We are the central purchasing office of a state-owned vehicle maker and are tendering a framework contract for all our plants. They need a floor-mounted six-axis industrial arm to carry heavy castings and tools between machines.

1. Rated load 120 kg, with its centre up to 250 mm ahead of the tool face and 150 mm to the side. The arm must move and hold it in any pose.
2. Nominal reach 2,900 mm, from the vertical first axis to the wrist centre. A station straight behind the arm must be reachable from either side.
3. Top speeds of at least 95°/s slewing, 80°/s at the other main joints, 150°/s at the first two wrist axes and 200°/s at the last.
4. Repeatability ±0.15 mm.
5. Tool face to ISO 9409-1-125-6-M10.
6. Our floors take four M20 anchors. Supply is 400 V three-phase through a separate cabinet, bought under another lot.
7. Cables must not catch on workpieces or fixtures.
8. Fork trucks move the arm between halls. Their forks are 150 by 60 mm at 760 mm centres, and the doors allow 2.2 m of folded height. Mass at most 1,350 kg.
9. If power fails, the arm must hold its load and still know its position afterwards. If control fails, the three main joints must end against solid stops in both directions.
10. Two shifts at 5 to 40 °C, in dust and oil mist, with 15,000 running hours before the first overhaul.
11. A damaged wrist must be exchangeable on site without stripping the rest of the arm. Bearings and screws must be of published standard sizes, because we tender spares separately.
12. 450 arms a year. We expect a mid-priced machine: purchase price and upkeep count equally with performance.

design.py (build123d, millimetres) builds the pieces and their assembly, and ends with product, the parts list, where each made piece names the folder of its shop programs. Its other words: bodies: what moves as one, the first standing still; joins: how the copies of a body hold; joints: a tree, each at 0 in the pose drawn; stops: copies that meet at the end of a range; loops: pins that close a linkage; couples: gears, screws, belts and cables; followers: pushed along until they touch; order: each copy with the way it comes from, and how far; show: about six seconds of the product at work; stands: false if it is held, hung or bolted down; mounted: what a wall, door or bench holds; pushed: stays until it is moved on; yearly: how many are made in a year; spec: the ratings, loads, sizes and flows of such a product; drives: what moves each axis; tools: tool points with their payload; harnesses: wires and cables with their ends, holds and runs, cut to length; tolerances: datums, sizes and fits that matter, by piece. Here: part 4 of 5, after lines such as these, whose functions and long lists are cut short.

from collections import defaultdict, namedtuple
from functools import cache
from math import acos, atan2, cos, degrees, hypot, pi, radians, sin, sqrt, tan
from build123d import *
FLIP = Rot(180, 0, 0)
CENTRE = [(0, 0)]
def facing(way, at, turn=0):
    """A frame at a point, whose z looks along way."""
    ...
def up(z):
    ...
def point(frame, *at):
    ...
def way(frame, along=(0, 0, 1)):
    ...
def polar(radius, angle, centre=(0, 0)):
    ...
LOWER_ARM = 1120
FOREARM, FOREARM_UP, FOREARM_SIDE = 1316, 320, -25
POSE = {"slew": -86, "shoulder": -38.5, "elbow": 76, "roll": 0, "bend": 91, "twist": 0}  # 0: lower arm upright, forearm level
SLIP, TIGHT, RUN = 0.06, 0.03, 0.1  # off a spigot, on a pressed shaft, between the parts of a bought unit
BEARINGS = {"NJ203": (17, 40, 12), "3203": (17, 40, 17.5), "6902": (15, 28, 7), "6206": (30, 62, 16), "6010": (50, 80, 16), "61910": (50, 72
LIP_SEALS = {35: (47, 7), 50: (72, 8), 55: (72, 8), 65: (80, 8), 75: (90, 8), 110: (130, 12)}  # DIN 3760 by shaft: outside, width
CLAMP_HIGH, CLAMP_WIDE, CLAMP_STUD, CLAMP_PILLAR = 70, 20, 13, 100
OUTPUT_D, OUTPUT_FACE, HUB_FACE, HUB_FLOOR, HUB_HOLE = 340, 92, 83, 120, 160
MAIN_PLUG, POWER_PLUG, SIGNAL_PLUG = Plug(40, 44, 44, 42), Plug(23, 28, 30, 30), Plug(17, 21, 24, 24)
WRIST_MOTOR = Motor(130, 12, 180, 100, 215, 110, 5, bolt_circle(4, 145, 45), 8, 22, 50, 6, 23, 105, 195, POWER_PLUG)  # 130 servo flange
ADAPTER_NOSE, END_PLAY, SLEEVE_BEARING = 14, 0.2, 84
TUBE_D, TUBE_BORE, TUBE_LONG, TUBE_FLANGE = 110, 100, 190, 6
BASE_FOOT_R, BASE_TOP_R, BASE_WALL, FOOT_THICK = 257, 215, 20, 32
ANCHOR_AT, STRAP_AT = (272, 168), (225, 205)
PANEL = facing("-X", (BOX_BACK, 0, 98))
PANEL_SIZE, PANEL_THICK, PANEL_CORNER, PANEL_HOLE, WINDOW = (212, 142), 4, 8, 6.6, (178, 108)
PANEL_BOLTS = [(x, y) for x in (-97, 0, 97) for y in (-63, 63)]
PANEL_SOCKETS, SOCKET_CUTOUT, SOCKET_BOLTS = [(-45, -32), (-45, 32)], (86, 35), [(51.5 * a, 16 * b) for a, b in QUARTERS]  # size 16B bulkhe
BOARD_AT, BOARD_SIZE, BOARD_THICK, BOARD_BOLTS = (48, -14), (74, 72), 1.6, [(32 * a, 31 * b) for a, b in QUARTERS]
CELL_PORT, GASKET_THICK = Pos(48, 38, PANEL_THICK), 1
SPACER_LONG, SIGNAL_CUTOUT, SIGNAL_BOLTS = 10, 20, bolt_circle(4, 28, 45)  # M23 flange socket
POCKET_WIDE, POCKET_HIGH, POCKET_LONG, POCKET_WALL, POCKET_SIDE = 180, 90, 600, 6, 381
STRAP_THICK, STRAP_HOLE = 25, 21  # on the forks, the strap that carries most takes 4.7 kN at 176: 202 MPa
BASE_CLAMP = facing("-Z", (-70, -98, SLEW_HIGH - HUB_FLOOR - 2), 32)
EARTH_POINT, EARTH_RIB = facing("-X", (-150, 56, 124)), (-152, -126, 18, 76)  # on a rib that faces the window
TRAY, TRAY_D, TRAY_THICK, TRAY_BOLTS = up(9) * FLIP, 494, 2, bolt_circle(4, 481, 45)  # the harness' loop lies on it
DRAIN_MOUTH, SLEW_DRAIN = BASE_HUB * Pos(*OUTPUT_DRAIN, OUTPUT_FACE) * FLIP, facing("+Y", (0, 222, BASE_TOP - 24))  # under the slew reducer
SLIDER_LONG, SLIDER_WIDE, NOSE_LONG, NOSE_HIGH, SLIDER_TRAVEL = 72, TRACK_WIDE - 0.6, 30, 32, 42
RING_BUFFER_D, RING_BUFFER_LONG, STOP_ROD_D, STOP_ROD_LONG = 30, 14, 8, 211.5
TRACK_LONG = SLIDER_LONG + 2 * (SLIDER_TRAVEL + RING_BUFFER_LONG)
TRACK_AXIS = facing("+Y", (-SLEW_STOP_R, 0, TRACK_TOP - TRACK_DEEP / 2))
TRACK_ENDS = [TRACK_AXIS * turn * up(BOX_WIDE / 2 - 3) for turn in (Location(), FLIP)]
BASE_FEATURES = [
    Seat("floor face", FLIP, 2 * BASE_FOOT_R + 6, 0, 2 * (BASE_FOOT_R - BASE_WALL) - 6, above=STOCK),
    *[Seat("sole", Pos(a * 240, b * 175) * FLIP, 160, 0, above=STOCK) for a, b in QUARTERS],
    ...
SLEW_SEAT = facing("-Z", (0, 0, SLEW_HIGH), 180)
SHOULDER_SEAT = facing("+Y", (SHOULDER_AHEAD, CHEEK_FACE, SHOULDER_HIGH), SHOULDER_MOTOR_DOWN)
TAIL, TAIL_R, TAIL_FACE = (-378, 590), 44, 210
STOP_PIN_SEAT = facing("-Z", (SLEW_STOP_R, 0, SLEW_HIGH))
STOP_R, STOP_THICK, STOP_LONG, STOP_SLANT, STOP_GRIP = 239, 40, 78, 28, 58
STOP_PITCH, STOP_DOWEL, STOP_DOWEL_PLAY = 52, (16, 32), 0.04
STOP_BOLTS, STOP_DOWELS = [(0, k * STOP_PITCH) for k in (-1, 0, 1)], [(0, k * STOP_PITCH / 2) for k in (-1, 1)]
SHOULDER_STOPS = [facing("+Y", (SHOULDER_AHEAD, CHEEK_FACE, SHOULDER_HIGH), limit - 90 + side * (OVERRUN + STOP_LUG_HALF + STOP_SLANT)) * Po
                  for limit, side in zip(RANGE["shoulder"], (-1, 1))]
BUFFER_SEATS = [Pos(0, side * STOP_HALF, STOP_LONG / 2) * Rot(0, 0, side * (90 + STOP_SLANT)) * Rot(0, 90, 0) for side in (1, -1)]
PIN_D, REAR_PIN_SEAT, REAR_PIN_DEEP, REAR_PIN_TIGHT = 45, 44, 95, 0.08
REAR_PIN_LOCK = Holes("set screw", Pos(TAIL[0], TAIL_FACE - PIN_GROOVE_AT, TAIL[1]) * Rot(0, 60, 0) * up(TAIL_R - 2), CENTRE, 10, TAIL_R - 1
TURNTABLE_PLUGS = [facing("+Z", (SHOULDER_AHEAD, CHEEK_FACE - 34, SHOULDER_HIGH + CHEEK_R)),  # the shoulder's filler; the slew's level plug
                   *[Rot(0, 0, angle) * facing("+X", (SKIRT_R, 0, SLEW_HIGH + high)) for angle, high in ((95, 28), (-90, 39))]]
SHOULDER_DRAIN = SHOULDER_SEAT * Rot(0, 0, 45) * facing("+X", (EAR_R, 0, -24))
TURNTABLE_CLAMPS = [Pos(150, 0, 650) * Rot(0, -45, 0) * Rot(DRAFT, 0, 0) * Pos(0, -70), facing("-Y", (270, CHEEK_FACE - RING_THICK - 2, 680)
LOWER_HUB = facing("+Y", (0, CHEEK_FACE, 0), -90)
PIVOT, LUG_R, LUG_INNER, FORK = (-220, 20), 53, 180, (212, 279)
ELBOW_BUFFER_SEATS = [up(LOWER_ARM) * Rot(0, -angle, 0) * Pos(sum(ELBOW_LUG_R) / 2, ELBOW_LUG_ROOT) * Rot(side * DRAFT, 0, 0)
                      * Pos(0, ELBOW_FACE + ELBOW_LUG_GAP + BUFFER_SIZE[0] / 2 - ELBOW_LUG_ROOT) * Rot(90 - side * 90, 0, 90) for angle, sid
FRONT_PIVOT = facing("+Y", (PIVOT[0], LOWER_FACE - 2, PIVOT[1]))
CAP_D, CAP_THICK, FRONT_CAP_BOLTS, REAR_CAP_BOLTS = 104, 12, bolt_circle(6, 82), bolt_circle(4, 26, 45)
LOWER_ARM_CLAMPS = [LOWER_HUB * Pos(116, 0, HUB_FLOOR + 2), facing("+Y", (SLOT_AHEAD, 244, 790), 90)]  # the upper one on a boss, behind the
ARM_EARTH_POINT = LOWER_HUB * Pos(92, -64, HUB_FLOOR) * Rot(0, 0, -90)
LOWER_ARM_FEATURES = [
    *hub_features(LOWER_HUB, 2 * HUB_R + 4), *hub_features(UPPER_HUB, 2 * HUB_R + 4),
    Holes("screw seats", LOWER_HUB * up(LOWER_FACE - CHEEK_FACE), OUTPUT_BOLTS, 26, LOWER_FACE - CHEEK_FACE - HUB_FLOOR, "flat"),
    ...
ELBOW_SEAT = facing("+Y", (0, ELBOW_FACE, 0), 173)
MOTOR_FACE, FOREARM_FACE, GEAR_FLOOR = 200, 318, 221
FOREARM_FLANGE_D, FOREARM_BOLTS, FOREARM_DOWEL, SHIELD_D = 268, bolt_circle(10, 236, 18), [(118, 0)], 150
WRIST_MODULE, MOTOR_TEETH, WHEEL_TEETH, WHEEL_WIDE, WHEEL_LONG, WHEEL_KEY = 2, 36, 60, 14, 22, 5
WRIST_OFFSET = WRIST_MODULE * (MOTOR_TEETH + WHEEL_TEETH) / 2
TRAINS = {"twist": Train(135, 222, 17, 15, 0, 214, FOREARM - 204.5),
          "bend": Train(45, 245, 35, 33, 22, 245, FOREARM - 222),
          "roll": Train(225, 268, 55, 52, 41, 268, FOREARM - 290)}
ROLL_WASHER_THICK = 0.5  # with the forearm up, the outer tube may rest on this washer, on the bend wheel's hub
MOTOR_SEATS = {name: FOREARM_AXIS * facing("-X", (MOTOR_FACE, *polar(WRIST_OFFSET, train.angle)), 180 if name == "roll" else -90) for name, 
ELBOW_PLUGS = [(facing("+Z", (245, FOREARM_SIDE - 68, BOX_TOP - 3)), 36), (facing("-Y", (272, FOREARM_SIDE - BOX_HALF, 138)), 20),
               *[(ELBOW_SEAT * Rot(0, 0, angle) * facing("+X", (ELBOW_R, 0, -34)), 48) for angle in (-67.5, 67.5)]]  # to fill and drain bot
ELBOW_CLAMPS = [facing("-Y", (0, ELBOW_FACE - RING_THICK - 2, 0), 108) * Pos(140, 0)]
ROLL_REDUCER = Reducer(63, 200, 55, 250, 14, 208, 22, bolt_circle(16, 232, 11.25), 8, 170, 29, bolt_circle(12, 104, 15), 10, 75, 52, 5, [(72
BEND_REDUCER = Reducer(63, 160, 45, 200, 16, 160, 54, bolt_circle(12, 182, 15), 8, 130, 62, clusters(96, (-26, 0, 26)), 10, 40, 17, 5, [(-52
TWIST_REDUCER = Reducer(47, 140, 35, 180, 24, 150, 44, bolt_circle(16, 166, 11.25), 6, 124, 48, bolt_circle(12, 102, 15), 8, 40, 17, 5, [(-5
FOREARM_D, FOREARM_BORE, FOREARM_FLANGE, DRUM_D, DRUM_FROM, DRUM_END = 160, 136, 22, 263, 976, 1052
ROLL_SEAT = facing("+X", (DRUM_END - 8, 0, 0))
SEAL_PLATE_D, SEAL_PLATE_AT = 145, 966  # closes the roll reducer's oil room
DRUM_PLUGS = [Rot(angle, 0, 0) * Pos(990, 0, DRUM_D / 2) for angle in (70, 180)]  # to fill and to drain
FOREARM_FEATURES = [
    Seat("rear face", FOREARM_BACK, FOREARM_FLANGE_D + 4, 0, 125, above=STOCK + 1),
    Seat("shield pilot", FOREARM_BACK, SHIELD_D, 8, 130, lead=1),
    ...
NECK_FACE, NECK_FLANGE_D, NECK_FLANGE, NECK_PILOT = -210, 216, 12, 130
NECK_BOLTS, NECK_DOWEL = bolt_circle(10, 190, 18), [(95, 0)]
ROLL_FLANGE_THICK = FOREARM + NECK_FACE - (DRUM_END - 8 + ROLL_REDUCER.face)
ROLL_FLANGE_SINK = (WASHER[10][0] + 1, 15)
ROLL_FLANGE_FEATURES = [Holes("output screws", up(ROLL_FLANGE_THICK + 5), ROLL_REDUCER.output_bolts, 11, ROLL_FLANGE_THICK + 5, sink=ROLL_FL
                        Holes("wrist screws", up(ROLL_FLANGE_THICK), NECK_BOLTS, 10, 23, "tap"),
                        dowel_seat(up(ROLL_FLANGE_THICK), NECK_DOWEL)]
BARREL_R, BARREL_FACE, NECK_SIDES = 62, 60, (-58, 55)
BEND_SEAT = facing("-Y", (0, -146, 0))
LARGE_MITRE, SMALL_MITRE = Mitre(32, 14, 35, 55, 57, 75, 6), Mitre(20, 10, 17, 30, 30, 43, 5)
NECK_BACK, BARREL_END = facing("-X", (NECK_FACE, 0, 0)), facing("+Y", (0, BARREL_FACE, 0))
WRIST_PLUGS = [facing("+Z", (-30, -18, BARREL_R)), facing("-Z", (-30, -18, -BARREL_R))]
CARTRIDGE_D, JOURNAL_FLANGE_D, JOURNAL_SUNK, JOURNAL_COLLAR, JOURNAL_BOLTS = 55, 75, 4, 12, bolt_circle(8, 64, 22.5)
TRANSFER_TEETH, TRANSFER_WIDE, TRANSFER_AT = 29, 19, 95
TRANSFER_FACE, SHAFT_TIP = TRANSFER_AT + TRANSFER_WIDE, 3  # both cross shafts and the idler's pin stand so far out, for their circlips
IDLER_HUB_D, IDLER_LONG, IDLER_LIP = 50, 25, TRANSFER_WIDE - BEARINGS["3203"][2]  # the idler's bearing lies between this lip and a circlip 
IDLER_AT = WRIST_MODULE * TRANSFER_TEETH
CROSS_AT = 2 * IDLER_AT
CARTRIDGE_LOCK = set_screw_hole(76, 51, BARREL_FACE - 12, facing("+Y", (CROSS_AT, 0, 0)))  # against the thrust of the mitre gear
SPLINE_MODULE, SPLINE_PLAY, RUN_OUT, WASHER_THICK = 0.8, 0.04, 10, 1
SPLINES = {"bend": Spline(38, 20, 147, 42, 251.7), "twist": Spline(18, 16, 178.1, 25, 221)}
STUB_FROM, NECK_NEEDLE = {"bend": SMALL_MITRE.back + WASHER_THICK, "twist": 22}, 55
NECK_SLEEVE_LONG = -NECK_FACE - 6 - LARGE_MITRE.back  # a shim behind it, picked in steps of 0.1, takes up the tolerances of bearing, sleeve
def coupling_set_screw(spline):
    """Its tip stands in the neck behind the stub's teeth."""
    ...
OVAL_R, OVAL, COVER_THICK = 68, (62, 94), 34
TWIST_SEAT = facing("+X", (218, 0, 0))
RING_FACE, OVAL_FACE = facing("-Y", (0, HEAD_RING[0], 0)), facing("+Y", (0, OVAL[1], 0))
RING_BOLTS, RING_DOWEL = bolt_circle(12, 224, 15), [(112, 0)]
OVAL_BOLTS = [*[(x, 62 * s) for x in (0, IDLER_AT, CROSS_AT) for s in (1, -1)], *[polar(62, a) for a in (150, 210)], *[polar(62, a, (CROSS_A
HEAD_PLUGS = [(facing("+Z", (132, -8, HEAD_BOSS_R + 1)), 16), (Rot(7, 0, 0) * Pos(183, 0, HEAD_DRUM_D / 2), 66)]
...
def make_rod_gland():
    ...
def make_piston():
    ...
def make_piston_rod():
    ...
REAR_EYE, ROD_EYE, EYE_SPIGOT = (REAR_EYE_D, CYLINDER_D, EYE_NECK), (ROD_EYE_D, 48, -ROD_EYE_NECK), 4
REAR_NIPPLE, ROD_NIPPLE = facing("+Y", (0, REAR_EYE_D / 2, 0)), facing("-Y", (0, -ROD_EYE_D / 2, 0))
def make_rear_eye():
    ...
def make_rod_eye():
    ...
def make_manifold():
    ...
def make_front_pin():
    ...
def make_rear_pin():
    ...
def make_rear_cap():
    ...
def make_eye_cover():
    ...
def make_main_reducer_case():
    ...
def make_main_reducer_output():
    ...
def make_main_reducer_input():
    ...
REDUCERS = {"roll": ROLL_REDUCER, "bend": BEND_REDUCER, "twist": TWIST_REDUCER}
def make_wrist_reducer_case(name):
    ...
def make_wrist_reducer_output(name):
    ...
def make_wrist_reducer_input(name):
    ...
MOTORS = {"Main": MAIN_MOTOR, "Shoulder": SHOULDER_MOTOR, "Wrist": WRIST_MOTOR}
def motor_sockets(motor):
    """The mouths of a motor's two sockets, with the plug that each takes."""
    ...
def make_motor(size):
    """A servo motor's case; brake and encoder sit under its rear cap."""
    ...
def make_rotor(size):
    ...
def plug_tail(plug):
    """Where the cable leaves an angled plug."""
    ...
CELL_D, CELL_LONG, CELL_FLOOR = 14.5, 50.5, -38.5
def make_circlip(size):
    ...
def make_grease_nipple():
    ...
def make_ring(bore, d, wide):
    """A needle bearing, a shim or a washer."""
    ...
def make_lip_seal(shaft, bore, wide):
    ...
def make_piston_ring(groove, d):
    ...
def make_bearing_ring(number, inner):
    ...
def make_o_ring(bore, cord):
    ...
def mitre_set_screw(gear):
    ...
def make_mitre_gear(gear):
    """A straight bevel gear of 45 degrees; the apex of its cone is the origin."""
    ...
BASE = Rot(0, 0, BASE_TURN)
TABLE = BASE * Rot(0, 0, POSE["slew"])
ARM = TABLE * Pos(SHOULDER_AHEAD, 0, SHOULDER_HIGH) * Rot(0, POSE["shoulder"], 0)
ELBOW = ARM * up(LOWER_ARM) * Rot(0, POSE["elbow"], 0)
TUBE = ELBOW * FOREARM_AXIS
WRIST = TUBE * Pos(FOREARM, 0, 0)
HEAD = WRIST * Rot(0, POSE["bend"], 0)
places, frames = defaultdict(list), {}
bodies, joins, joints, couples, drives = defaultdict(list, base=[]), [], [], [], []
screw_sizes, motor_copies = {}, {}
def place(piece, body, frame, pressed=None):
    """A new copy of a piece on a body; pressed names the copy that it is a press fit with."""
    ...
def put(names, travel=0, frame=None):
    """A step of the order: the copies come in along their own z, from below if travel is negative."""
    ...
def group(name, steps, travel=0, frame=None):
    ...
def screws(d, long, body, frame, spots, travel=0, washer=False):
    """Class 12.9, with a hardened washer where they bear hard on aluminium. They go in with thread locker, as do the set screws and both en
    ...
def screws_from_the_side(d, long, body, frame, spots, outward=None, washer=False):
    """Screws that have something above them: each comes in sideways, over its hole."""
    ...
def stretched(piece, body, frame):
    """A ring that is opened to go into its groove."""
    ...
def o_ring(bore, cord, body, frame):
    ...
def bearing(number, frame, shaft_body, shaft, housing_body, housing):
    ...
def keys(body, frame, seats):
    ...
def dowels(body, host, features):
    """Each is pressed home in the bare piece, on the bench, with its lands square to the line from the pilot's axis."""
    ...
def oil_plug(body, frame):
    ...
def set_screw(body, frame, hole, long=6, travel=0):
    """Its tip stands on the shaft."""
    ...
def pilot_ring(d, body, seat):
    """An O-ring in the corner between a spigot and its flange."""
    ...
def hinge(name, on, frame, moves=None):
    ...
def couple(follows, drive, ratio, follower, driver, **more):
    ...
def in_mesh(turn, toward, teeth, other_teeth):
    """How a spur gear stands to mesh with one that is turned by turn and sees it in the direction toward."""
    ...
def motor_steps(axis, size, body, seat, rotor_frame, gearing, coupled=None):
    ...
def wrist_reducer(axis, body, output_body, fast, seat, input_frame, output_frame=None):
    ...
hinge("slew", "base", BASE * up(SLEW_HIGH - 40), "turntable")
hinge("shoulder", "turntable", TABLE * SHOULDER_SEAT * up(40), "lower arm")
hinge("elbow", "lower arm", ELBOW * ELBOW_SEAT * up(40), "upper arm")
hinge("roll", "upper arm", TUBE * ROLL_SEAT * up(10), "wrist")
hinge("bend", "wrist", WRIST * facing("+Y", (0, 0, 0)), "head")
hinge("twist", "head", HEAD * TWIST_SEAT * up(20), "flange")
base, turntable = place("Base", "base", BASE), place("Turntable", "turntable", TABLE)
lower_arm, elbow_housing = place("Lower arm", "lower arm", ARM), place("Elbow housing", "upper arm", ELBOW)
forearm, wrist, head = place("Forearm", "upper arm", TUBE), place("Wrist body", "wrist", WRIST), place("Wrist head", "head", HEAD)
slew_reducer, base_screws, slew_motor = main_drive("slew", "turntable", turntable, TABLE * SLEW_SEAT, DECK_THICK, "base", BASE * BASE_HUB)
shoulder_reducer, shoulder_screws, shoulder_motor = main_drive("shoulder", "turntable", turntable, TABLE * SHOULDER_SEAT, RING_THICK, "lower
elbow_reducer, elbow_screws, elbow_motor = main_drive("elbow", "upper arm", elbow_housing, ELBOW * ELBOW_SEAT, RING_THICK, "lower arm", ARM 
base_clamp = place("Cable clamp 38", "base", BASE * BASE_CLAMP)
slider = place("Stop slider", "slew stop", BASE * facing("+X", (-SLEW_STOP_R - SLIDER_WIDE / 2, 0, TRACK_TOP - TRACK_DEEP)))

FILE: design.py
stop_rod = place("Stop rod", "base", BASE * TRACK_AXIS)
ring_buffers = [place("Ring buffer", "base", BASE * TRACK_AXIS * turn * up(TRACK_LONG / 2 - RING_BUFFER_LONG), stop_rod) for turn in (FLIP, Location())]
stop_pin = place("Stop pin", "turntable", TABLE * STOP_PIN_SEAT, turntable)
joints.append({"name": "slew stop", "type": "slide", "on": "base", "moves": "slew stop", "at": point(BASE * TRACK_AXIS), "axis": way(BASE * TRACK_AXIS), "range": [-SLIDER_TRAVEL, SLIDER_TRAVEL]})
base_steps = [put(base), *dowels("base", base, BASE_FEATURES), o_ring(14, 2, "base", BASE * DRAIN_MOUTH * up(-0.8)), oil_plug("base", BASE * SLEW_DRAIN * up(-2)),
              put([slider, *ring_buffers], 60, BASE), put(stop_rod, 240), *[oil_plug("base", BASE * end) for end in TRACK_ENDS]]
order = group("slewing unit", [put(turntable), *[oil_plug("turntable", TABLE * plug) for plug in (*TURNTABLE_PLUGS, SHOULDER_DRAIN)], put(stop_pin, 90),
                               *slew_reducer, *group("base", base_steps, -60, BASE), base_screws,
                               put(base_clamp, 200), put(place("Cable tray", "base", BASE * TRAY), 40), screws(5, 10, "base", BASE * TRAY * up(TRAY_THICK), TRAY_BOLTS)])

for side, turn in (("left", 0), ("right", 180)):  # two channels, seam welded, and fillet welded on two straps
    frame = BASE * Rot(0, 0, turn) * up(FOOT_THICK)
    ends = [(x, STRAP_AT[1]) for x in (-STRAP_AT[0], STRAP_AT[0])]
    lower = place("Pocket half", "base", frame * Pos(0, POCKET_SIDE, STRAP_THICK))
    upper = place("Pocket half", "base", frame * Pos(0, POCKET_SIDE, STRAP_THICK + POCKET_HIGH) * FLIP)
    straps = [place("Pocket strap", "base", frame * Pos(*end)) for end in ends]
    joins += [[piece, lower, "weld"] for piece in (upper, *straps)]
    order += [*group(f"{side} fork pocket", [put(lower), put(upper, -60), put(straps, -40)], 200, frame * facing("+Y", (0, 0, 0))),
              *screws_from_the_side(20, 55, "base", frame * up(STRAP_THICK), ends, lambda x, y: (2 * x, 0, 0))]

order += [*slew_motor, *shoulder_reducer, *shoulder_motor]
for end, stop, seat in zip(("rear", "front"), SHOULDER_STOPS, BUFFER_SEATS):  # the lug meets a buffer 2 degrees beyond each end of the controller's range
    frame = TABLE * stop
    order += [put([place("Stop dowel", "turntable", frame * Pos(*spot, -STOP_DOWEL[1] / 2), turntable) for spot in STOP_DOWELS], 120),
              *group(f"{end} stop", [put(place("Stop block", "turntable", frame)), put(place("Buffer", "turntable", frame * seat), 30)], 200, frame),
              screws(16, 80, "turntable", frame * up(STOP_GRIP), STOP_BOLTS, 200)]
order += [*group("lower arm", [put(lower_arm), *dowels("lower arm", lower_arm, LOWER_ARM_FEATURES)], 250, ARM * LOWER_HUB),
          shoulder_screws, *[put(place("Buffer", "lower arm", ARM * seat), 30) for seat in ELBOW_BUFFER_SEATS],
          *group("elbow", [put(elbow_housing), *[oil_plug("upper arm", ELBOW * plug) for plug, _ in ELBOW_PLUGS], *elbow_reducer], -100, ELBOW * ELBOW_SEAT),
          elbow_screws, *elbow_motor]

# ---------------------------------------------------------------- wrist
# The middle tube also turns with the roll, and the inner shaft with roll and bend: the controller adds those turns to motors 5 and 6.
SHAFTS, REARWARD = TUBE * ALONG_X, WRIST * facing("-X", (0, 0, 0))
shafts = {axis: place(f"{axis.capitalize()} shaft", f"{axis} shaft", SHAFTS) for axis in TRAINS}
stubs = {axis: place(f"{axis.capitalize()} stub shaft", f"{axis} shaft", REARWARD) for axis in SPLINES}


def tube_bearing(d, body, tube, mouth, deep=NEEDLE_SEAT, travel=40):
    """A lip seal and a needle cup in the mouth of a tube; z looks into it. Cups that the oil doesn't reach are packed with grease, as are the splines."""
    return [put(place(f"{piece} {d}", body, mouth * up(deep - NEEDLE_SEAT + z), tube), -travel) for piece, z in (("Tube seal", NEEDLE_LONG), ("Needle bearing", 0))]


def coupling_steps(axis):
    """A coupling stays on its stub, and slides onto the long shaft's spline."""
    return [put(place(f"{axis.capitalize()} coupling", f"{axis} shaft", REARWARD), 110), set_screw(f"{axis} shaft", REARWARD, coupling_set_screw(SPLINES[axis]), travel=80)]


# axis 5: middle tube, coupling, stub, large mitre pair, input shaft, reducer, round cover, head
BEND_INPUT = WRIST * facing("-Y", (0, 0, 0), 180 + 180 / LARGE_MITRE.teeth)
bend_unit, bend_o_ring = wrist_reducer("bend", "wrist", "head", "bend input", WRIST * BEND_SEAT, BEND_INPUT * up(-BEND_SEAT.position.Y), HEAD * BEND_SEAT)
bend_stub = place("Bend input shaft", "bend input", BEND_INPUT)
bend_mitres = [place("Large mitre gear", "bend shaft", REARWARD, stubs["bend"]), place("Large mitre gear", "bend input", BEND_INPUT, bend_stub)]
hinge("bend shaft", "upper arm", REARWARD * up(LARGE_MITRE.back))
couple("bend shaft", "bend input", -1, *bend_mitres)

# axis 6: inner shaft, coupling, stub, small mitre pair, three transfer gears, second mitre pair, input shaft, reducer, flange
CROSS_TURN = 180 + 180 / SMALL_MITRE.teeth - POSE["bend"]
TWIST_INPUT = HEAD * facing("+X", (CROSS_AT, 0, 0), 180 / SMALL_MITRE.teeth - CROSS_TURN)

IDLER = HEAD * facing("+Y", (IDLER_AT, 0, 0), in_mesh(CROSS_TURN, 0, TRANSFER_TEETH, TRANSFER_TEETH))
twist_unit, twist_o_ring = wrist_reducer("twist", "head", "flange", "twist input", HEAD * TWIST_SEAT, TWIST_INPUT * up(TWIST_SEAT.position.X - CROSS_AT))
twist_stub = place("Twist input shaft", "twist input", TWIST_INPUT, twist_unit[2])
first_mitre, last_mitre = place("Small mitre gear", "twist shaft", REARWARD, stubs["twist"]), place("Small mitre gear", "twist input", TWIST_INPUT, twist_stub)


def cross_drive(body, x, piece, seat, host_body, host):
    """A cross shaft with a mitre gear and a transfer gear, in two bearings in a cartridge."""
    frame = HEAD * facing("+Y", (x, 0, 0), CROSS_TURN)
    cartridge, shaft = place(piece, host_body, seat * Pos(x, 0), host), place("Cross shaft", body, frame)
    mitre, gear = place("Small mitre gear", body, frame, shaft), place("Transfer gear", body, frame * up(TRANSFER_AT), shaft)
    hinge(body, "head", frame * up(BARREL_FACE))
    steps = [put(cartridge), put(bearing("NJ203", frame * up(SMALL_MITRE.back + 1), body, shaft, host_body, cartridge), -40), put(shaft, 100),
             put(bearing("NJ203", frame * up(CROSS_COLLAR[1]), body, shaft, host_body, cartridge), 50),
             put(place("Shim", body, frame * up(SMALL_MITRE.back)), -40), put(place("Shim", body, frame * up(TRANSFER_AT - 1)), 40)]
    front_key = keys(body, frame, CROSS_KEYS[:1])
    front_key = {"put": front_key["put"], "path": [way(frame, (4, 0, 0)), way(frame, (0, 0, -40))]}
    return cartridge, mitre, gear, group(body, [*steps, front_key, keys(body, frame, CROSS_KEYS[1:]), put(mitre, -50),
                                                set_screw(body, frame, mitre_set_screw(SMALL_MITRE))], 120, frame)


journal, first_cross_mitre, first_gear, first_cross = cross_drive("first cross shaft", 0, "Bend journal", WRIST * BARREL_END, "wrist", wrist)
_, second_cross_mitre, second_gear, second_cross = cross_drive("second cross shaft", CROSS_AT, "Bearing cartridge", HEAD * BARREL_END, "head", head)
idler_pin, idler = place("Idler pin", "head", IDLER * up(OVAL[1]), head), place("Idler gear", "idler", IDLER * up(TRANSFER_AT))
hinge("idler", "head", IDLER * up(TRANSFER_AT + 10))
hinge("twist shaft", "upper arm", REARWARD * up(SMALL_MITRE.back))
couple("second cross shaft", "twist input", -1, second_cross_mitre, last_mitre)
couple("idler", "second cross shaft", -1, idler, second_gear)
couple("first cross shaft", "idler", -1, first_gear, idler)
couple("twist shaft", "first cross shaft", -1, first_mitre, first_cross_mitre)

ROUND, OVAL_LID, TOOL = HEAD * RING_FACE, HEAD * OVAL_FACE, HEAD * TWIST_SEAT * up(TWIST_REDUCER.face)
SLEEVE_AT, BEND_STUB_END = REARWARD * up(LARGE_MITRE.back), REARWARD * up(spline_span(stub_profile("bend"), SPLINES["bend"])[1])
tool_flange, neck_sleeve, round_cover = place("Tool flange", "flange", TOOL), place("Neck sleeve", "wrist", SLEEVE_AT), place("Round cover", "head", ROUND)
wrist_steps = [
    put(wrist), *[oil_plug("wrist", WRIST * plug) for plug in WRIST_PLUGS],
    *group("bend input", [put(bend_stub), keys("bend input", BEND_INPUT, BEND_STUB_KEYS), put(bend_mitres[1], -60), set_screw("bend input", BEND_INPUT, mitre_set_screw(LARGE_MITRE)),
                          put(bearing("6011", BEND_INPUT * up(LARGE_MITRE.shoulder), "bend input", bend_mitres[1], "wrist", wrist), 100)], 150, BEND_INPUT),
    *group("head", [put(head), *dowels("head", head, HEAD_FEATURES)], 300, HEAD * ALONG_X), *[oil_plug("head", HEAD * plug) for plug, _ in HEAD_PLUGS],
    *group("bend reducer", [put(bend_unit), bend_o_ring], 140, BEND_INPUT), screws(8, 30, "wrist", WRIST * BEND_SEAT * up(BEND_REDUCER.flange), BEND_REDUCER.bolts, 100),
    *group("round cover", [put(round_cover), *dowels("head", round_cover, ROUND_COVER_FEATURES)], 40, ROUND),
    screws(8, 25, "head", ROUND * up(CAP_THICK), RING_BOLTS), screws(10, 35, "head", ROUND * up(CAP_THICK), BEND_REDUCER.output_bolts, washer=True),
    put(place("O-ring 71x2", "wrist", frames[journal] * up(0.8 - JOURNAL_SUNK)), 70), *first_cross,
    screws(4, 20, "wrist", frames[journal] * up(JOURNAL_COLLAR - JOURNAL_HOLES.sink[1]), JOURNAL_BOLTS, 80),
    put(place("Lip seal 75", "head", OVAL_LID * up(-22 - LIP_SEALS[JOURNAL_FLANGE_D][1]), head), 70), put(bearing("6011", OVAL_LID * up(-22), "wrist", journal, "head", head), 70),
    *second_cross, set_screw("head", HEAD, CARTRIDGE_LOCK, 10), put(idler_pin, 50), put([first_gear, second_gear], 40),
    *group("idler", [put(idler), put(bearing("3203", IDLER * up(TRANSFER_AT + IDLER_LIP), "head", idler_pin, "idler", idler), 30),
                     put(place("Circlip 40", "idler", IDLER * up(TRANSFER_FACE + END_PLAY)), 30)], 40, IDLER),
    put([place("Circlip 17", body, frames[gear] * up(TRANSFER_WIDE + END_PLAY))
         for body, gear in (("first cross shaft", first_gear), ("second cross shaft", second_gear), ("head", idler))], 30),
    *group("oval cover", [put(place("Oval cover", "head", OVAL_LID)), put(place("Cover O-ring", "head", OVAL_LID * up(COVER_GROOVE[1] / 2)), -20)], 50, OVAL_LID),
    screws(5, 35, "head", OVAL_LID * up(COVER_THICK - 9), OVAL_BOLTS), oil_plug("head", OVAL_LID * COVER_PLUG * up(1)),
    *group("twist reducer", [put(twist_stub), keys("twist input", TWIST_INPUT, TWIST_STUB_KEYS), put(last_mitre, -50),
                             set_screw("twist input", TWIST_INPUT, mitre_set_screw(SMALL_MITRE)),
                             put(bearing("6206", TWIST_INPUT * up(SMALL_MITRE.shoulder), "twist input", last_mitre, "head", head), 90),
                             put(place("Twist spacer", "head", TWIST_INPUT * up(SMALL_MITRE.shoulder + BEARINGS["6206"][2])), 80), put(twist_unit, 60), twist_o_ring], 120, TWIST_INPUT),
    screws(6, 35, "head", HEAD * TWIST_SEAT * up(TWIST_REDUCER.flange), TWIST_REDUCER.bolts),
    *group("tool flange", [put(tool_flange), *dowels("flange", tool_flange, TOOL_FLANGE_FEATURES)], 40, TOOL),
    screws(8, 25, "flange", TOOL * up(TOOL_THICK - 9), TWIST_REDUCER.output_bolts),
    *group("stub shafts", [
        put(stubs["bend"]), *tube_bearing(17, "bend shaft", stubs["bend"], REARWARD * up(STUB_FROM["bend"])), *tube_bearing(17, "bend shaft", stubs["bend"], BEND_STUB_END * FLIP),
        keys("bend shaft", REARWARD, STUB_KEYS["bend"]), put(bend_mitres[0], -60), set_screw("bend shaft", REARWARD, mitre_set_screw(LARGE_MITRE)),
        put(bearing("6011", REARWARD * up(LARGE_MITRE.shoulder), "bend shaft", bend_mitres[0], "wrist", wrist), 140),
        *group("neck sleeve", [put(neck_sleeve), put(place("Lip seal 35", "wrist", SLEEVE_AT * up(3), neck_sleeve), -30), o_ring(85, 3, "wrist", SLEEVE_AT * up(3.5)),
                               put(place("Needle bearing 35", "wrist", SLEEVE_AT * up(NECK_NEEDLE), neck_sleeve), 90)], 120, REARWARD),
        *group("twist stub", [put(stubs["twist"]), keys("twist shaft", REARWARD, STUB_KEYS["twist"]), put(first_mitre, -50), set_screw("twist shaft", REARWARD, mitre_set_screw(SMALL_MITRE)),
                              put(place("Thrust washer 17", "twist shaft", REARWARD * up(SMALL_MITRE.back)), 180)], -200, REARWARD),
        put(place("Thrust washer 17", "bend shaft", BEND_STUB_END), 50), *coupling_steps("twist"), *coupling_steps("bend")], 220, REARWARD),
    put(place("Neck shim", "wrist", SLEEVE_AT * up(NECK_SLEEVE_LONG)), 70)]

# axis 4: outer tube, hollow reducer, roll flange, wrist body
ROLL, SHIELD_AT = TUBE * ROLL_SEAT, SHAFTS * up(FOREARM_FACE)
ROLL_FRONT = ROLL * up(ROLL_REDUCER.face + ROLL_FLANGE_THICK)
roll_unit, roll_o_ring = wrist_reducer("roll", "upper arm", "wrist", "roll shaft", ROLL, ROLL)
roll_flange, shield = place("Roll flange", "wrist", ROLL * up(ROLL_REDUCER.face)), place("Bearing shield", "upper arm", SHIELD_AT)
joins.append([shafts["roll"], roll_unit[2], "press"])
wheels = {axis: place(f"{axis.capitalize()} wheel", f"{axis} shaft", SHAFTS * up(train.wheel_at), shafts[axis]) for axis, train in TRAINS.items()}
seal_plate = place("Seal plate", "upper arm", SHAFTS * up(SEAL_PLATE_AT), forearm)


def wheel_steps(axis):
    return [keys(f"{axis} shaft", SHAFTS, shaft_keys(axis)[:1]), put(wheels[axis], -60), set_screw(f"{axis} shaft", frames[wheels[axis]], wheel_set_screw(TRAINS[axis]))]


def rear_cup(axis, d):
    return tube_bearing(d, f"{axis} shaft", shafts[axis], SHAFTS * up(TRAINS[axis].start))


def front_cup(axis, d):
    return tube_bearing(d, f"{axis} shaft", shafts[axis], SHAFTS * up(TRAINS[axis].end) * FLIP, FRONT_SEAT[axis], 130)


forearm_steps = [
    put(forearm), *dowels("upper arm", forearm, FOREARM_FEATURES), *[oil_plug("upper arm", TUBE * plug) for plug in DRUM_PLUGS],
    *group("seal plate", [put(seal_plate), put(place("Lip seal 65", "upper arm", frames[seal_plate] * up(6), seal_plate), 30), o_ring(140, 3, "upper arm", frames[seal_plate] * up(5))], 120, ROLL),
    *group("roll reducer", [put(shafts["roll"]), *rear_cup("roll", 35), keys("roll shaft", SHAFTS, shaft_keys("roll")[1:]), put(roll_unit, 60), roll_o_ring], 820, ROLL),
    screws(8, 30, "upper arm", ROLL * up(ROLL_REDUCER.flange), ROLL_REDUCER.bolts),
    *group("bearing shield", [put(shield), put(place("Lip seal 55", "upper arm", SHIELD_AT * up(-1), shield), 30), o_ring(145, 3, "upper arm", SHIELD_AT * up(-6)),
                              put(bearing("6011", SHIELD_AT * up(-26), "roll shaft", shafts["roll"], "upper arm", shield), -40)], -80, SHAFTS),
    *wheel_steps("roll"),
    *group("bend shaft", [put(shafts["bend"]), *rear_cup("bend", 17), put(place("Thrust washer 35", "bend shaft", frames[wheels["bend"]] * up(WHEEL_LONG)), -50),
                          *wheel_steps("bend")], -860, SHAFTS), *front_cup("roll", 35),
    *group("twist shaft", [put(shafts["twist"]), put(place("Thrust washer 17", "twist shaft", frames[wheels["twist"]] * up(WHEEL_LONG)), -50), *wheel_steps("twist"),
                           put(place("Shim 15", "twist shaft", SHAFTS * up(GEAR_FLOOR)), -30),
                           put(bearing("6902", SHAFTS * up(TRAINS["twist"].start), "twist shaft", shafts["twist"], "upper arm", None), -30)], -900, SHAFTS), *front_cup("bend", 17),
    *group("roll flange", [put(roll_flange), *dowels("wrist", roll_flange, ROLL_FLANGE_FEATURES)], 70, frames[roll_flange]),
    screws(10, 40, "wrist", ROLL_FRONT * up(5 - ROLL_FLANGE_SINK[1]), ROLL_REDUCER.output_bolts, washer=True)]
order += [*group("forearm", forearm_steps, 130, SHAFTS), *screws_from_the_side(12, 45, "upper arm", SHIELD_AT * up(FOREARM_FLANGE), FOREARM_BOLTS, washer=True),
          *group("wrist", wrist_steps, 90, SHAFTS), *screws_from_the_side(10, 35, "wrist", ROLL_FRONT * up(NECK_FLANGE), NECK_BOLTS, washer=True)]

for axis, train in TRAINS.items():
    seat = ELBOW * MOTOR_SEATS[axis]
    spindle = SHAFTS * Pos(*polar(WRIST_OFFSET, train.angle), MOTOR_FACE) * Rot(0, 0, in_mesh(0, train.angle, WHEEL_TEETH, MOTOR_TEETH))
    case, rotor = motor_steps(axis, "Wrist", "upper arm", seat, spindle * FLIP, REDUCERS[axis].ratio * WHEEL_TEETH / MOTOR_TEETH, {"bend": "roll", "twist": "bend"}.get(axis))
    pinion = place(f"{axis.capitalize()} pinion", f"{axis} motor", spindle)
    hinge(f"{axis} motor", "upper arm", spindle if axis == "roll" else spindle * FLIP)
    couple(f"{axis} motor", f"{axis} shaft", -WHEEL_TEETH / MOTOR_TEETH, pinion, wheels[axis])
    order += [*group(f"{axis} motor", [put([case, rotor]), put(pinion, 70), set_screw(f"{axis} motor", spindle, PINION_SET_SCREW),
                                        pilot_ring(WRIST_MOTOR.pilot, "upper arm", seat)], 110, seat),
              screws(8, 22, "upper arm", seat * up(WRIST_MOTOR.flange), WRIST_MOTOR.bolts, 230)]

# ---------------------------------------------------------------- counterbalance
# With the lower arm upright it is filled to 92 bar at 20 C; the accumulators then hold 1.15 l of nitrogen and 0.32 l of spare oil. At 85 degrees the 1756 mm2 piston has
# driven 0.45 l more into them. As a real gas that makes 154 bar and 5.7 kN m at rest, and 229 bar and 40 kN in a fast move at 40 C: 69% of the rupture disc's 330 bar.
# The rod's threads then see an amplitude of 33 MPa.
# With the full payload at the flange the shoulder's drive, rated 4.67 kN m, is left with 3.9 at most reaching forward and 4.65 reaching over backward.
REAR_PIVOT = TABLE * facing("+Y", (TAIL[0], CYLINDER_SIDE, TAIL[1]))
ROD_PIVOT = ARM * facing("+Y", (PIVOT[0], CYLINDER_SIDE, PIVOT[1]))
STRETCH = (ROD_PIVOT.position - REAR_PIVOT.position).length
CYLINDER = Plane(REAR_PIVOT.position, way(REAR_PIVOT), ROD_PIVOT.position - REAR_PIVOT.position).location
BLOCK, GLAND_AT = CYLINDER * up(MANIFOLD_AT), CYLINDER * up(MANIFOLD_AT + MANIFOLD_THICK)
PISTON_AT = STRETCH - ROD_EYE_NECK - ROD_LONG - PISTON_LONG
rear_eye, barrel = place("Rear eye", "cylinder", CYLINDER), place("Cylinder barrel", "cylinder", CYLINDER)
barrel_flange, manifold = place("Barrel flange", "cylinder", BLOCK * up(-FLANGE_THICK)), place("Manifold", "cylinder", BLOCK)
gland, piston = place("Rod gland", "cylinder", GLAND_AT), place("Piston", "rod", CYLINDER * up(PISTON_AT))
rod, rod_eye = place("Piston rod", "rod", CYLINDER * up(PISTON_AT + PISTON_LONG)), place("Rod eye", "rod", CYLINDER * up(STRETCH))
# The flange has a fillet weld of throat 6, all round. The barrel is then honed through, and last welded through its whole wall to the eye, whose spigot is the backing: 38 MPa at most.
joins += [[barrel, rear_eye, "weld"], [barrel_flange, barrel, "weld"]]
STROKE = [EYE_NECK + EYE_SPIGOT - PISTON_AT, MANIFOLD_AT + 8 - PISTON_AT - PISTON_LONG]
hinge("cylinder", "turntable", REAR_PIVOT)
joints.append({"name": "rod", "type": "slide", "on": "cylinder", "moves": "rod", "at": point(GLAND_AT), "axis": way(CYLINDER), "range": STROKE})


def pivot_bearings(body, pivot, eye, nipple):
    """Two needle bearings between two seals; grease goes in between the bearings, and out under the lips."""
    return [*[put(place(piece, body, pivot * turn * up(z), eye), 60) for turn in (Location(), FLIP) for piece, z in (("Needle bearing 45", 5), ("Pivot seal", 26))],
            put(place("Grease nipple", body, frames[eye] * nipple), 30)]


TAIL_PIN = TABLE * facing("+Y", (TAIL[0], TAIL_FACE, TAIL[1]))
order += [
    *group("counterbalance", [
        put(barrel), put(barrel_flange, 60), put(rear_eye, -40), *pivot_bearings("cylinder", REAR_PIVOT, rear_eye, REAR_NIPPLE),
        *[put(place("Thrust washer 45", "cylinder", REAR_PIVOT * turn * up(CYLINDER_D / 2)), 30) for turn in (Location(), FLIP)],
        *group("piston", [put(rod), o_ring(22, 2.5, "rod", frames[rod] * up(-5)), put(piston, -60),
                          *[stretched(groove.piece, "rod", frames[piston] * up(groove.start + RUN)) for groove in PISTON_GROOVES]], 300, CYLINDER),
        o_ring(60, 3, "cylinder", BLOCK * up(6.8)), put(manifold, 250),
        *group("gland", [put(gland), put(place("Rod seal", "cylinder", GLAND_AT * up(-30), gland), -30), o_ring(45, 3, "cylinder", GLAND_AT * up(-14)),
                         put(place("Rod bush", "cylinder", GLAND_AT * up(BUSH_AT), gland), 50), put(place("Rod wiper", "cylinder", GLAND_AT * up(WIPER_AT), gland), 30)], 220, CYLINDER),
        screws(10, 100, "cylinder", GLAND_AT * up(GLAND_THICK), TIE_BOLTS, 250),
        put(rod_eye, 60), *pivot_bearings("rod", ROD_PIVOT, rod_eye, ROD_NIPPLE),
        put(place("Large accumulator", "cylinder", BLOCK * Pos(0, ACCUMULATOR_UP) * FLIP), 40),
        put(place("Small accumulator", "cylinder", BLOCK * Pos(0, ACCUMULATOR_DOWN) * FLIP), 40),
        put(place("Pressure gauge", "cylinder", BLOCK * GAUGE_PORT), 40), put(place("Filling valve", "cylinder", BLOCK * FILL_PORT), 60),
        put(place("Bleed screw", "cylinder", BLOCK * BLEED_PORT), 40), put(place("Gallery plug", "cylinder", BLOCK * TOP_PORT), 30),
        oil_plug("cylinder", BLOCK * facing("-Y", (0, MANIFOLD_BOTTOM, GALLERY)))], -150, CYLINDER),
    put(place("Rear pin", "turntable", TAIL_PIN, turntable), 190), set_screw("turntable", TABLE, REAR_PIN_LOCK, 20, 40),
    put(place("Front pin", "lower arm", ARM * FRONT_PIVOT), 170), screws(8, 25, "lower arm", ARM * FRONT_PIVOT * up(CAP_THICK), FRONT_CAP_BOLTS),
    put(place("Eye cover", "cylinder", CYLINDER * EYE_COVER_THREADS.at), 40),
    screws(5, 10, "cylinder", CYLINDER * EYE_COVER_THREADS.at * up(CAP_THICK - EYE_COVER_HOLES.sink[1]), EYE_COVER_BOLTS),
    put(place("Rear cap", "turntable", TAIL_PIN * up(REAR_PIN_OUT)), 40), screws(8, 25, "turntable", TAIL_PIN * up(REAR_PIN_OUT + CAP_THICK), REAR_CAP_BOLTS)]


# ---------------------------------------------------------------- connector plate, encoder board and harness
# Supply, all from the control cabinet, whose stop circuit cuts the drives and drops the brakes:
#   3 x 400 V from one servo drive an axis   21 A, peak 51 (slew, elbow); 16.5 A, peak 42 (shoulder)   70 A contacts, screened single cores of 6 or 4 mm2 to an M40 plug
#                                            5.5 A, peak 13 (roll, bend, twist)                        16 A contacts, a screened cable of 1 mm2 cores to an M23 plug
#   24 V from each drive's brake output      1 A (main), 0.5 A (wrist)                                 a screened pair to the same plug, through a seal with several holes
#   5 V from the drives' encoder supply      0.75 A, fused on the encoder board                        signal socket, three screened twisted pairs to each M17 plug
#   3.6 V from the cell in the plate         keeps the encoders' turn counts; it is changed from outside, with the cabinet on
# The screens of each motor's leads are clamped all round in its plug and on the earth frame of its socket. Each encoder cable's screen is clamped in its plug,
# and its drain wire goes to the board, whose screws earth it to the plate.
# Base and lower arm have earth wires of their own; turntable and elbow housing are earthed through their motors' bare flanges.
PLATE = BASE * PANEL * up(0.8 * GASKET_THICK)
CELL_HOLDER = PLATE * CELL_PORT
BOARD = PLATE * Pos(*BOARD_AT, -SPACER_LONG) * FLIP
plate, board = place("Connector plate", "base", PLATE), place("Encoder board", "base", BOARD)
power_sockets = [place("Power socket", "base", PLATE * Pos(*at, PANEL_THICK)) for at in PANEL_SOCKETS]
signal_socket, cell_holder = place("Signal socket", "base", PLATE * Pos(*BOARD_AT, PANEL_THICK)), place("Cell holder", "base", CELL_HOLDER)
joins.append([signal_socket, board, "solder"])
plate_steps = [put(place("Panel gasket", "base", BASE * PANEL), 30), *group("connector plate", [
              put(plate), put([*power_sockets, signal_socket], 40), *[screws(4, 8, "base", frames[socket] * up(4), SOCKET_BOLTS, 50) for socket in power_sockets],
              screws(3, 6, "base", frames[signal_socket] * up(3), SIGNAL_BOLTS),
              put([place("Board spacer", "base", BOARD * Pos(*spot, -SPACER_LONG)) for spot in BOARD_BOLTS], 30),
              put(board, 30), screws(3, 6, "base", BOARD * up(BOARD_THICK), BOARD_BOLTS), put(cell_holder, 70)], 80, PLATE),
          screws(6, 16, "base", PLATE * up(PANEL_THICK), PANEL_BOLTS),
          put(place("Cell", "base", CELL_HOLDER * up(CELL_FLOOR)), 80), put(place("Cell cap", "base", CELL_HOLDER * up(CELL_FLOOR + CELL_LONG)), 30)]

# In each power socket, contacts 1 to 6 are the large ones, 7 to 26 the small ones, and 27 to 30 the terminals of the earth frame.
ends = {f"X{k}": {"on": plate, "drawn": socket, "by": "heavy-duty 30", "amps": 70, "at": point(frames[socket], 0, 0, -14), "out": way(PLATE * FLIP), "keyed": "coding pins"}
        for k, socket in enumerate(power_sockets, 1)}
ends |= {"cell": {"on": cell_holder, "by": "lead", "at": point(CELL_HOLDER, 0, 0, -43), "out": way(CELL_HOLDER * FLIP)}, "BT1": {"board": board, "ref": "BT1"}}
wires, cables, holds = [["CELL", "cell.1", "BT1.1", "AWG24 red", 0.001], ["GND", "cell.2", "BT1.2", "AWG24 black", 0.001]], [], {}
for socket, name, body, seat in (("X1", "earth", "base", BASE * EARTH_POINT), ("X2", "arm earth", "lower arm", ARM * ARM_EARTH_POINT)):
    order += [put(place("Earth lock washer", body, seat), 40), screws(6, 16, body, seat * up(2), CENTRE)]
    ends[name] = {"on": order[-1]["put"][0], "by": "ring M6", "at": point(seat, 0, 0, 1), "out": way(seat, (-1, 0, 0)), "row": way(seat)}
    wires.append(["PE", f"{socket}.27", f"{name}.1", "6 mm2 flex green-yellow"])

CLAMPS = {"base": (38, "base", BASE * BASE_CLAMP), "window": (38, "turntable", TABLE * TURNTABLE_CLAMPS[0]), "cheek": (34, "turntable", TABLE * TURNTABLE_CLAMPS[1]),
          "lower hub": (29, "lower arm", ARM * LOWER_ARM_CLAMPS[0]), "beam": (29, "lower arm", ARM * LOWER_ARM_CLAMPS[1]), "ring": (29, "upper arm", ELBOW * ELBOW_CLAMPS[0] * up(CLAMP_PILLAR))}
order.append(put(place("Clamp pillar", "upper arm", ELBOW * ELBOW_CLAMPS[0]), 330))

for name, (bore, body, frame) in CLAMPS.items():
    clamp = base_clamp if name == "base" else place(f"Cable clamp {bore}", body, frame)
    holds[name] = {"by": clamp, "at": point(frame, 0, 0, CLAMP_HIGH), "along": way(frame, (1, 0, 0))}
    if name != "base":
        order.append(put(clamp, 330))
holds["fan"] = {"at": point(ELBOW, -78, FOREARM_SIDE, 390), "along": way(ELBOW, (0.1, 0, 1))}

PLUG_TURNS = {"slew": (0, 0), "shoulder": (-110, -140), "elbow": (0, 0), "roll": (130, 120), "bend": (120, 100), "twist": (60, 80)}  # where the leads leave
LEADS = {"Main": (6, 7, 21, 1), "Shoulder": (4, 6.2, 16.5, 1), "Wrist": (1, 7.5, 5.5, 0.5)}  # mm2 of the phases, their cable's diameter, amps of the phases and of the brake
PHASES = [("U", "1", "brown"), ("V", "2", "black"), ("W", "6", "grey")]  # net, pin of the motor's plug, colour
CONTACTS = {"slew": ("X1", 1, 7, 28), "shoulder": ("X1", 4, 9, 29), "roll": ("X1", 13, 11, 30),
            "elbow": ("X2", 1, 7, 28), "bend": ("X2", 13, 9, 29), "twist": ("X2", 16, 11, 30)}  # first phase, brake, earth
for k, axis in enumerate(POSE, 1):
    case, size, body = motor_copies[axis]
    for kind, pins, (mouth, plug), turn in zip(("power", "encoder"), (6, 8), motor_sockets(MOTORS[size]), PLUG_TURNS[axis]):
        frame = frames[case] * mouth * Rot(0, 0, turn)
        copy, tail = place("Main power plug" if plug == MAIN_PLUG else f"{kind.capitalize()} plug", body, frame), frame * plug_tail(plug)
        ends[f"{axis} {kind}"] = {"on": case, "drawn": copy, "by": f"M{plug.thread} {pins}", "at": point(tail), "out": way(tail), "keyed": "lead length and axis number"}
        order.append(put(copy, 60))
    (section, d, amps, brake_amps), (socket, phase, brake, earth) = LEADS[size], CONTACTS[axis]
    phases = [[f"{net}{k}", str(phase + n), pin, colour, amps] for n, (net, pin, colour) in enumerate(PHASES)]
    ground = ["PE", str(earth), "3", "green-yellow", 0]
    pair = [[f"BRAKE{k}+", str(brake), "4", "red", brake_amps], [f"BRAKE{k}-", str(brake + 1), "5", "blue", brake_amps]]
    if size == "Wrist":
        leads = [(section, d, [*phases, ground])]
    else:
        leads = [(section, d, [core]) for core in phases]
        wires.append(["PE", f"{socket}.{earth}", f"{axis} power.3", f"{section} mm2 flex green-yellow"])
    cables += [{"kind": f"{len(cores)}x{mm2} screened robot cable for torsion, PUR, 600 V", "d": across, "from": socket, "to": f"{axis} power", "cores": cores}
               for mm2, across, cores in (*leads, (0.5, 5.5, pair))]
    cores = [("GND", "black", 0.125), ("+5V", "red", 0.125), (f"SD{k}_P", "blue", 0.02), (f"SD{k}_N", "yellow", 0.02), ("VBAT", "brown", 0.001), ("GND", "white", 0.001), ("SCREEN", "grey", 0)]
    cables.append({"kind": "6x0.14 screened robot cable for torsion, PUR, twisted pairs and drain wire", "d": 5, "from": f"J{k}", "to": f"{axis} encoder",
                   "cores": [[net, str(pin), str(pin), colour, load] for pin, (net, colour, load) in enumerate(cores, 1)]})
    ends[f"J{k}"] = {"board": board, "ref": f"J{k}", "keyed": "axis number on plug and board"}


def braided(*via):
    return {"via": list(via), "cover": "braid"}


def through_tube(seat):
    """Both mouths of a main axis' cable tube: first the one on the motor's side."""
    return [point(seat, 0, 0, OUTPUT_FACE - TUBE_LONG + 20), point(seat, 0, 0, OUTPUT_FACE)]


# Across each joint the leads lie loose and greased, without braid. None is thicker than 7.5, which bears 267 degrees of twist a metre each way.
BASE_LOOP = [(40, -170, 60), (170, -70, 45), (160, 85, 45), (60, 135, 45), (0, 65, 60)]
SERVICE = 250  # slack that lets the connector plate lie on the floor before its window; it is stowed behind the window
STOWED = {"power": [(-190, 20, 45), (-130, 110, 40), (-85, 40, 40), (-150, -90, 55)], "signal": [(-185, 110, 90), (-100, 150, 85), (-75, 60, 80), (-150, -70, 85)]}
harness = {"name": "Arm harness", "after": order[-1]["put"][0], "ends": ends, "holds": holds, "wires": wires, "cables": cables, "runs": [
    ["cell", 70, "BT1"], ["X1", 130 + SERVICE, "earth"],
    *[{"via": [socket, 290 + SERVICE, *[point(BASE, *spot) for spot in STOWED["power"]], "base"], "cover": "ties"} for socket in ("X1", "X2")],
    *[[f"J{k}", long + SERVICE, *[point(BASE, *spot) for spot in STOWED["signal"]], "base"] for k, long in enumerate((280, 280, 280, 280, 280, 250), 1)],
    ["base", 1370, *[point(BASE, *spot) for spot in BASE_LOOP], *through_tube(TABLE * SLEW_SEAT)[::-1], "window"],
    braided("window", 255, "slew power"), ["window", 265, "slew encoder"],
    braided("window", 270, "cheek"),
    braided("cheek", 260, "shoulder power"), ["cheek", 330, "shoulder encoder"],
    ["cheek", 585, *through_tube(TABLE * SHOULDER_SEAT), "lower hub"],
    ["lower hub", 125, "arm earth"], braided("lower hub", 675, "beam"),
    ["beam", 925, point(ARM, 10, 345, LOWER_ARM - 120), *through_tube(ELBOW * ELBOW_SEAT)[::-1], "ring"],
    braided("ring", 285, point(ELBOW, -100, -150, 235), "elbow power"), ["ring", 215, "elbow encoder"],
    braided("ring", 195, "roll power"), ["ring", 155, "roll encoder"],
    braided("ring", 295, "fan"),
    braided("fan", 195, "bend power"), ["fan", 145, "bend encoder"],
    braided("fan", 195, "twist power"), ["fan", 145, "twist encoder"]]}
order += plate_steps

if __name__ == "__main__":
    assembly = Compound(children=[
        *[at * make_base() for at in places["Base"]],  # Base
        *[at * make_turntable() for at in places["Turntable"]],  # Turntable
        *[at * make_lower_arm() for at in places["Lower arm"]],  # Lower arm
        *[at * make_elbow_housing() for at in places["Elbow housing"]],  # Elbow housing
        *[at * make_forearm() for at in places["Forearm"]],  # Forearm
        *[at * make_wrist_body() for at in places["Wrist body"]],  # Wrist body
        *[at * make_wrist_head() for at in places["Wrist head"]],  # Wrist head
        *[at * make_motor_adapter() for at in places["Motor adapter"]],  # Motor adapter
        *[at * make_roll_flange() for at in places["Roll flange"]],  # Roll flange
        *[at * make_round_cover() for at in places["Round cover"]],  # Round cover
        *[at * make_oval_cover() for at in places["Oval cover"]],  # Oval cover
        *[at * make_bearing_shield() for at in places["Bearing shield"]],  # Bearing shield
        *[at * make_neck_sleeve() for at in places["Neck sleeve"]],  # Neck sleeve
        *[at * make_seal_plate() for at in places["Seal plate"]],  # Seal plate
        *[at * make_slew_spacer() for at in places["Slew spacer"]],  # Slew spacer
        *[at * make_twist_spacer() for at in places["Twist spacer"]],  # Twist spacer
        *[at * make_cable_tube() for at in places["Cable tube"]],  # Cable tube
        *[at * make_pocket_half() for at in places["Pocket half"]],  # Pocket half
        *[at * make_pocket_strap() for at in places["Pocket strap"]],  # Pocket strap
        *[at * make_connector_plate() for at in places["Connector plate"]],  # Connector plate
        *[at * make_panel_gasket() for at in places["Panel gasket"]],  # Panel gasket
        *[at * make_cable_tray() for at in places["Cable tray"]],  # Cable tray
        *[at * make_encoder_board() for at in places["Encoder board"]],  # Encoder board
        *[at * make_centre_gear() for at in places["Centre gear"]],  # Centre gear
        *[at * make_shoulder_centre_gear() for at in places["Shoulder centre gear"]],  # Shoulder centre gear
        *[at * make_pinion_shaft() for at in places["Pinion shaft"]],  # Pinion shaft
        *[at * make_slew_pinion_shaft() for at in places["Slew pinion shaft"]],  # Slew pinion shaft
        *[at * make_shoulder_pinion_shaft() for at in places["Shoulder pinion shaft"]],  # Shoulder pinion shaft
        *[at * make_roll_wheel() for at in places["Roll wheel"]],  # Roll wheel
        *[at * make_bend_wheel() for at in places["Bend wheel"]],  # Bend wheel
        *[at * make_twist_wheel() for at in places["Twist wheel"]],  # Twist wheel
        *[at * make_roll_pinion() for at in places["Roll pinion"]],  # Roll pinion
        *[at * make_bend_pinion() for at in places["Bend pinion"]],  # Bend pinion
        *[at * make_twist_pinion() for at in places["Twist pinion"]],  # Twist pinion
        *[at * make_transfer_gear() for at in places["Transfer gear"]],  # Transfer gear
        *[at * make_idler_gear() for at in places["Idler gear"]],  # Idler gear
        *[at * make_roll_shaft() for at in places["Roll shaft"]],  # Roll shaft
        *[at * make_bend_shaft() for at in places["Bend shaft"]],  # Bend shaft
        *[at * make_twist_shaft() for at in places["Twist shaft"]],  # Twist shaft
        *[at * make_bend_stub_shaft() for at in places["Bend stub shaft"]],  # Bend stub shaft
        *[at * make_twist_stub_shaft() for at in places["Twist stub shaft"]],  # Twist stub shaft
        *[at * make_bend_coupling() for at in places["Bend coupling"]],  # Bend coupling
        *[at * make_twist_coupling() for at in places["Twist coupling"]],  # Twist coupling
        *[at * make_cross_shaft() for at in places["Cross shaft"]],  # Cross shaft
        *[at * make_bend_input_shaft() for at in places["Bend input shaft"]],  # Bend input shaft
        *[at * make_twist_input_shaft() for at in places["Twist input shaft"]],  # Twist input shaft
        *[at * make_idler_pin() for at in places["Idler pin"]],  # Idler pin
        *[at * make_bearing_cartridge() for at in places["Bearing cartridge"]],  # Bearing cartridge
        *[at * make_bend_journal() for at in places["Bend journal"]],  # Bend journal
        *[at * make_tool_flange() for at in places["Tool flange"]],  # Tool flange
        *[at * make_front_pin() for at in places["Front pin"]],  # Front pin
        *[at * make_rear_pin() for at in places["Rear pin"]],  # Rear pin
        *[at * make_piston_rod() for at in places["Piston rod"]],  # Piston rod
        *[at * make_stop_block() for at in places["Stop block"]],  # Stop block
        *[at * make_rear_cap() for at in places["Rear cap"]],  # Rear cap
        *[at * make_eye_cover() for at in places["Eye cover"]],  # Eye cover
        *[at * make_stop_pin() for at in places["Stop pin"]],  # Stop pin
        *[at * make_stop_slider() for at in places["Stop slider"]],  # Stop slider
        *[at * make_stop_rod() for at in places["Stop rod"]],  # Stop rod
        *[at * make_rear_eye() for at in places["Rear eye"]],  # Rear eye
        *[at * make_cylinder_barrel() for at in places["Cylinder barrel"]],  # Cylinder barrel
        *[at * make_barrel_flange() for at in places["Barrel flange"]],  # Barrel flange
        *[at * make_manifold() for at in places["Manifold"]],  # Manifold
        *[at * make_rod_eye() for at in places["Rod eye"]],  # Rod eye
        *[at * make_piston() for at in places["Piston"]],  # Piston
        *[at * make_rod_gland() for at in places["Rod gland"]],  # Rod gland
        *[at * make_main_reducer_case() for at in places["Main reducer case"]],  # Main reducer case
        *[at * make_wrist_reducer_case("roll") for at in places["Roll reducer case"]],  # Roll reducer case
        *[at * make_wrist_reducer_case("bend") for at in places["Bend reducer case"]],  # Bend reducer case
        *[at * make_wrist_reducer_case("twist") for at in places["Twist reducer case"]],  # Twist reducer case
        *[at * make_main_reducer_output() for at in places["Main reducer output"]],  # Main reducer output
        *[at * make_wrist_reducer_output("roll") for at in places["Roll reducer output"]],  # Roll reducer output
        *[at * make_wrist_reducer_output("bend") for at in places["Bend reducer output"]],  # Bend reducer output
        *[at * make_wrist_reducer_output("twist") for at in places["Twist reducer output"]],  # Twist reducer output
        *[at * make_main_reducer_input() for at in places["Main reducer input"]],  # Main reducer input
        *[at * make_wrist_reducer_input("roll") for at in places["Roll reducer input"]],  # Roll reducer input
        *[at * make_wrist_reducer_input("bend") for at in places["Bend reducer input"]],  # Bend reducer input
        *[at * make_wrist_reducer_input("twist") for at in places["Twist reducer input"]],  # Twist reducer input
        *[at * make_motor("Main") for at in places["Main motor"]],  # Main motor
        *[at * make_rotor("Main") for at in places["Main rotor"]],  # Main rotor
        *[at * make_motor("Shoulder") for at in places["Shoulder motor"]],  # Shoulder motor
        *[at * make_rotor("Shoulder") for at in places["Shoulder rotor"]],  # Shoulder rotor
        *[at * make_motor("Wrist") for at in places["Wrist motor"]],  # Wrist motor
        *[at * make_rotor("Wrist") for at in places["Wrist rotor"]],  # Wrist rotor
        *[at * make_mitre_gear(LARGE_MITRE) for at in places["Large mitre gear"]],  # Large mitre gear
        *[at * make_mitre_gear(SMALL_MITRE) for at in places["Small mitre gear"]],  # Small mitre gear
        *[at * make_bearing_ring("NJ203", True) for at in places["Bearing NJ203 inner"]],  # Bearing NJ203 inner
        *[at * make_bearing_ring("NJ203", False) for at in places["Bearing NJ203 outer"]],  # Bearing NJ203 outer
        *[at * make_bearing_ring("3203", True) for at in places["Bearing 3203 inner"]],  # Bearing 3203 inner
        *[at * make_bearing_ring("3203", False) for at in places["Bearing 3203 outer"]],  # Bearing 3203 outer
        *[at * make_bearing_ring("6902", True) for at in places["Bearing 6902 inner"]],  # Bearing 6902 inner
        *[at * make_bearing_ring("6902", False) for at in places["Bearing 6902 outer"]],  # Bearing 6902 outer
        *[at * make_bearing_ring("6206", True) for at in places["Bearing 6206 inner"]],  # Bearing 6206 inner
        *[at * make_bearing_ring("6206", False) for at in places["Bearing 6206 outer"]],  # Bearing 6206 outer
        *[at * make_bearing_ring("6010", True) for at in places["Bearing 6010 inner"]],  # Bearing 6010 inner
        *[at * make_bearing_ring("6010", False) for at in places["Bearing 6010 outer"]],  # Bearing 6010 outer
        *[at * make_bearing_ring("61910", True) for at in places["Bearing 61910 inner"]],  # Bearing 61910 inner
        *[at * make_bearing_ring("61910", False) for at in places["Bearing 61910 outer"]],  # Bearing 61910 outer
        *[at * make_bearing_ring("6011", True) for at in places["Bearing 6011 inner"]],  # Bearing 6011 inner
        *[at * make_bearing_ring("6011", False) for at in places["Bearing 6011 outer"]],  # Bearing 6011 outer
        *[at * make_ring(17 + RUN, 23 + TIGHT, NEEDLE_LONG) for at in places["Needle bearing 17"]],  # Needle bearing 17
        *[at * make_ring(35 + RUN, 42 + TIGHT, NEEDLE_LONG) for at in places["Needle bearing 35"]],  # Needle bearing 35
        *[at * make_ring(PIN_D + TIGHT, EYE_BORE, 20) for at in places["Needle bearing 45"]],  # Needle bearing 45
        *[at * make_lip_seal(35, *LIP_SEALS[35]) for at in places["Lip seal 35"]],  # Lip seal 35
        *[at * make_lip_seal(50, *LIP_SEALS[50]) for at in places["Lip seal 50"]],  # Lip seal 50
        *[at * make_lip_seal(55, *LIP_SEALS[55]) for at in places["Lip seal 55"]],  # Lip seal 55
        *[at * make_lip_seal(65, *LIP_SEALS[65]) for at in places["Lip seal 65"]],  # Lip seal 65
        *[at * make_lip_seal(75, *LIP_SEALS[75]) for at in places["Lip seal 75"]],  # Lip seal 75
        *[at * make_lip_seal(110, *LIP_SEALS[110]) for at in places["Lip seal 110"]],  # Lip seal 110
        *[at * make_lip_seal(17, 23, 3) for at in places["Tube seal 17"]],  # Tube seal 17
        *[at * make_lip_seal(35, 42, 4) for at in places["Tube seal 35"]],  # Tube seal 35
        *[at * make_lip_seal(ROD_D, 40, 8) for at in places["Rod seal"]],  # Rod seal
        *[at * make_lip_seal(ROD_D, 40, 5) for at in places["Rod wiper"]],  # Rod wiper
        *[at * make_ring(ROD_D + TIGHT, 34 + TIGHT, 30) for at in places["Rod bush"]],  # Rod bush
        *[at * make_piston_ring(PISTON_GROOVES[0], CYLINDER_BORE - RUN) for at in places["Guide ring"]],  # Guide ring
        *[at * make_piston_ring(PISTON_GROOVES[1], CYLINDER_BORE + 2 * RUN) for at in places["Piston seal"]],  # Piston seal
        *[at * make_lip_seal(PIN_D, EYE_BORE, 4) for at in places["Pivot seal"]],  # Pivot seal
        *[at * make_grease_nipple() for at in places["Grease nipple"]],  # Grease nipple
        *[at * make_circlip(17) for at in places["Circlip 17"]],  # Circlip 17
        *[at * make_circlip(40) for at in places["Circlip 40"]],  # Circlip 40
        *[at * make_circlip(50) for at in places["Circlip 50"]],  # Circlip 50
        *[at * make_ring(17.2, 28, WASHER_THICK - SLIP) for at in places["Thrust washer 17"]],  # Thrust washer 17
        *[at * make_ring(35.2, 52, ROLL_WASHER_THICK) for at in places["Thrust washer 35"]],  # Thrust washer 35
        *[at * make_ring(45.2, 65, WASHER_THICK - SLIP) for at in places["Thrust washer 45"]],  # Thrust washer 45
        *[at * make_ring(17.1, 22, 1) for at in places["Shim"]],  # Shim
        *[at * make_ring(15.1, 18, 1) for at in places["Shim 15"]],  # Shim 15
        *[at * make_ring(110, NECK_PILOT - 0.2, 1) for at in places["Neck shim"]],  # Neck shim
        *[at * make_o_ring(365, 3) for at in places["O-ring 365x3"]],  # O-ring 365x3
        *[at * make_o_ring(195, 3) for at in places["O-ring 195x3"]],  # O-ring 195x3
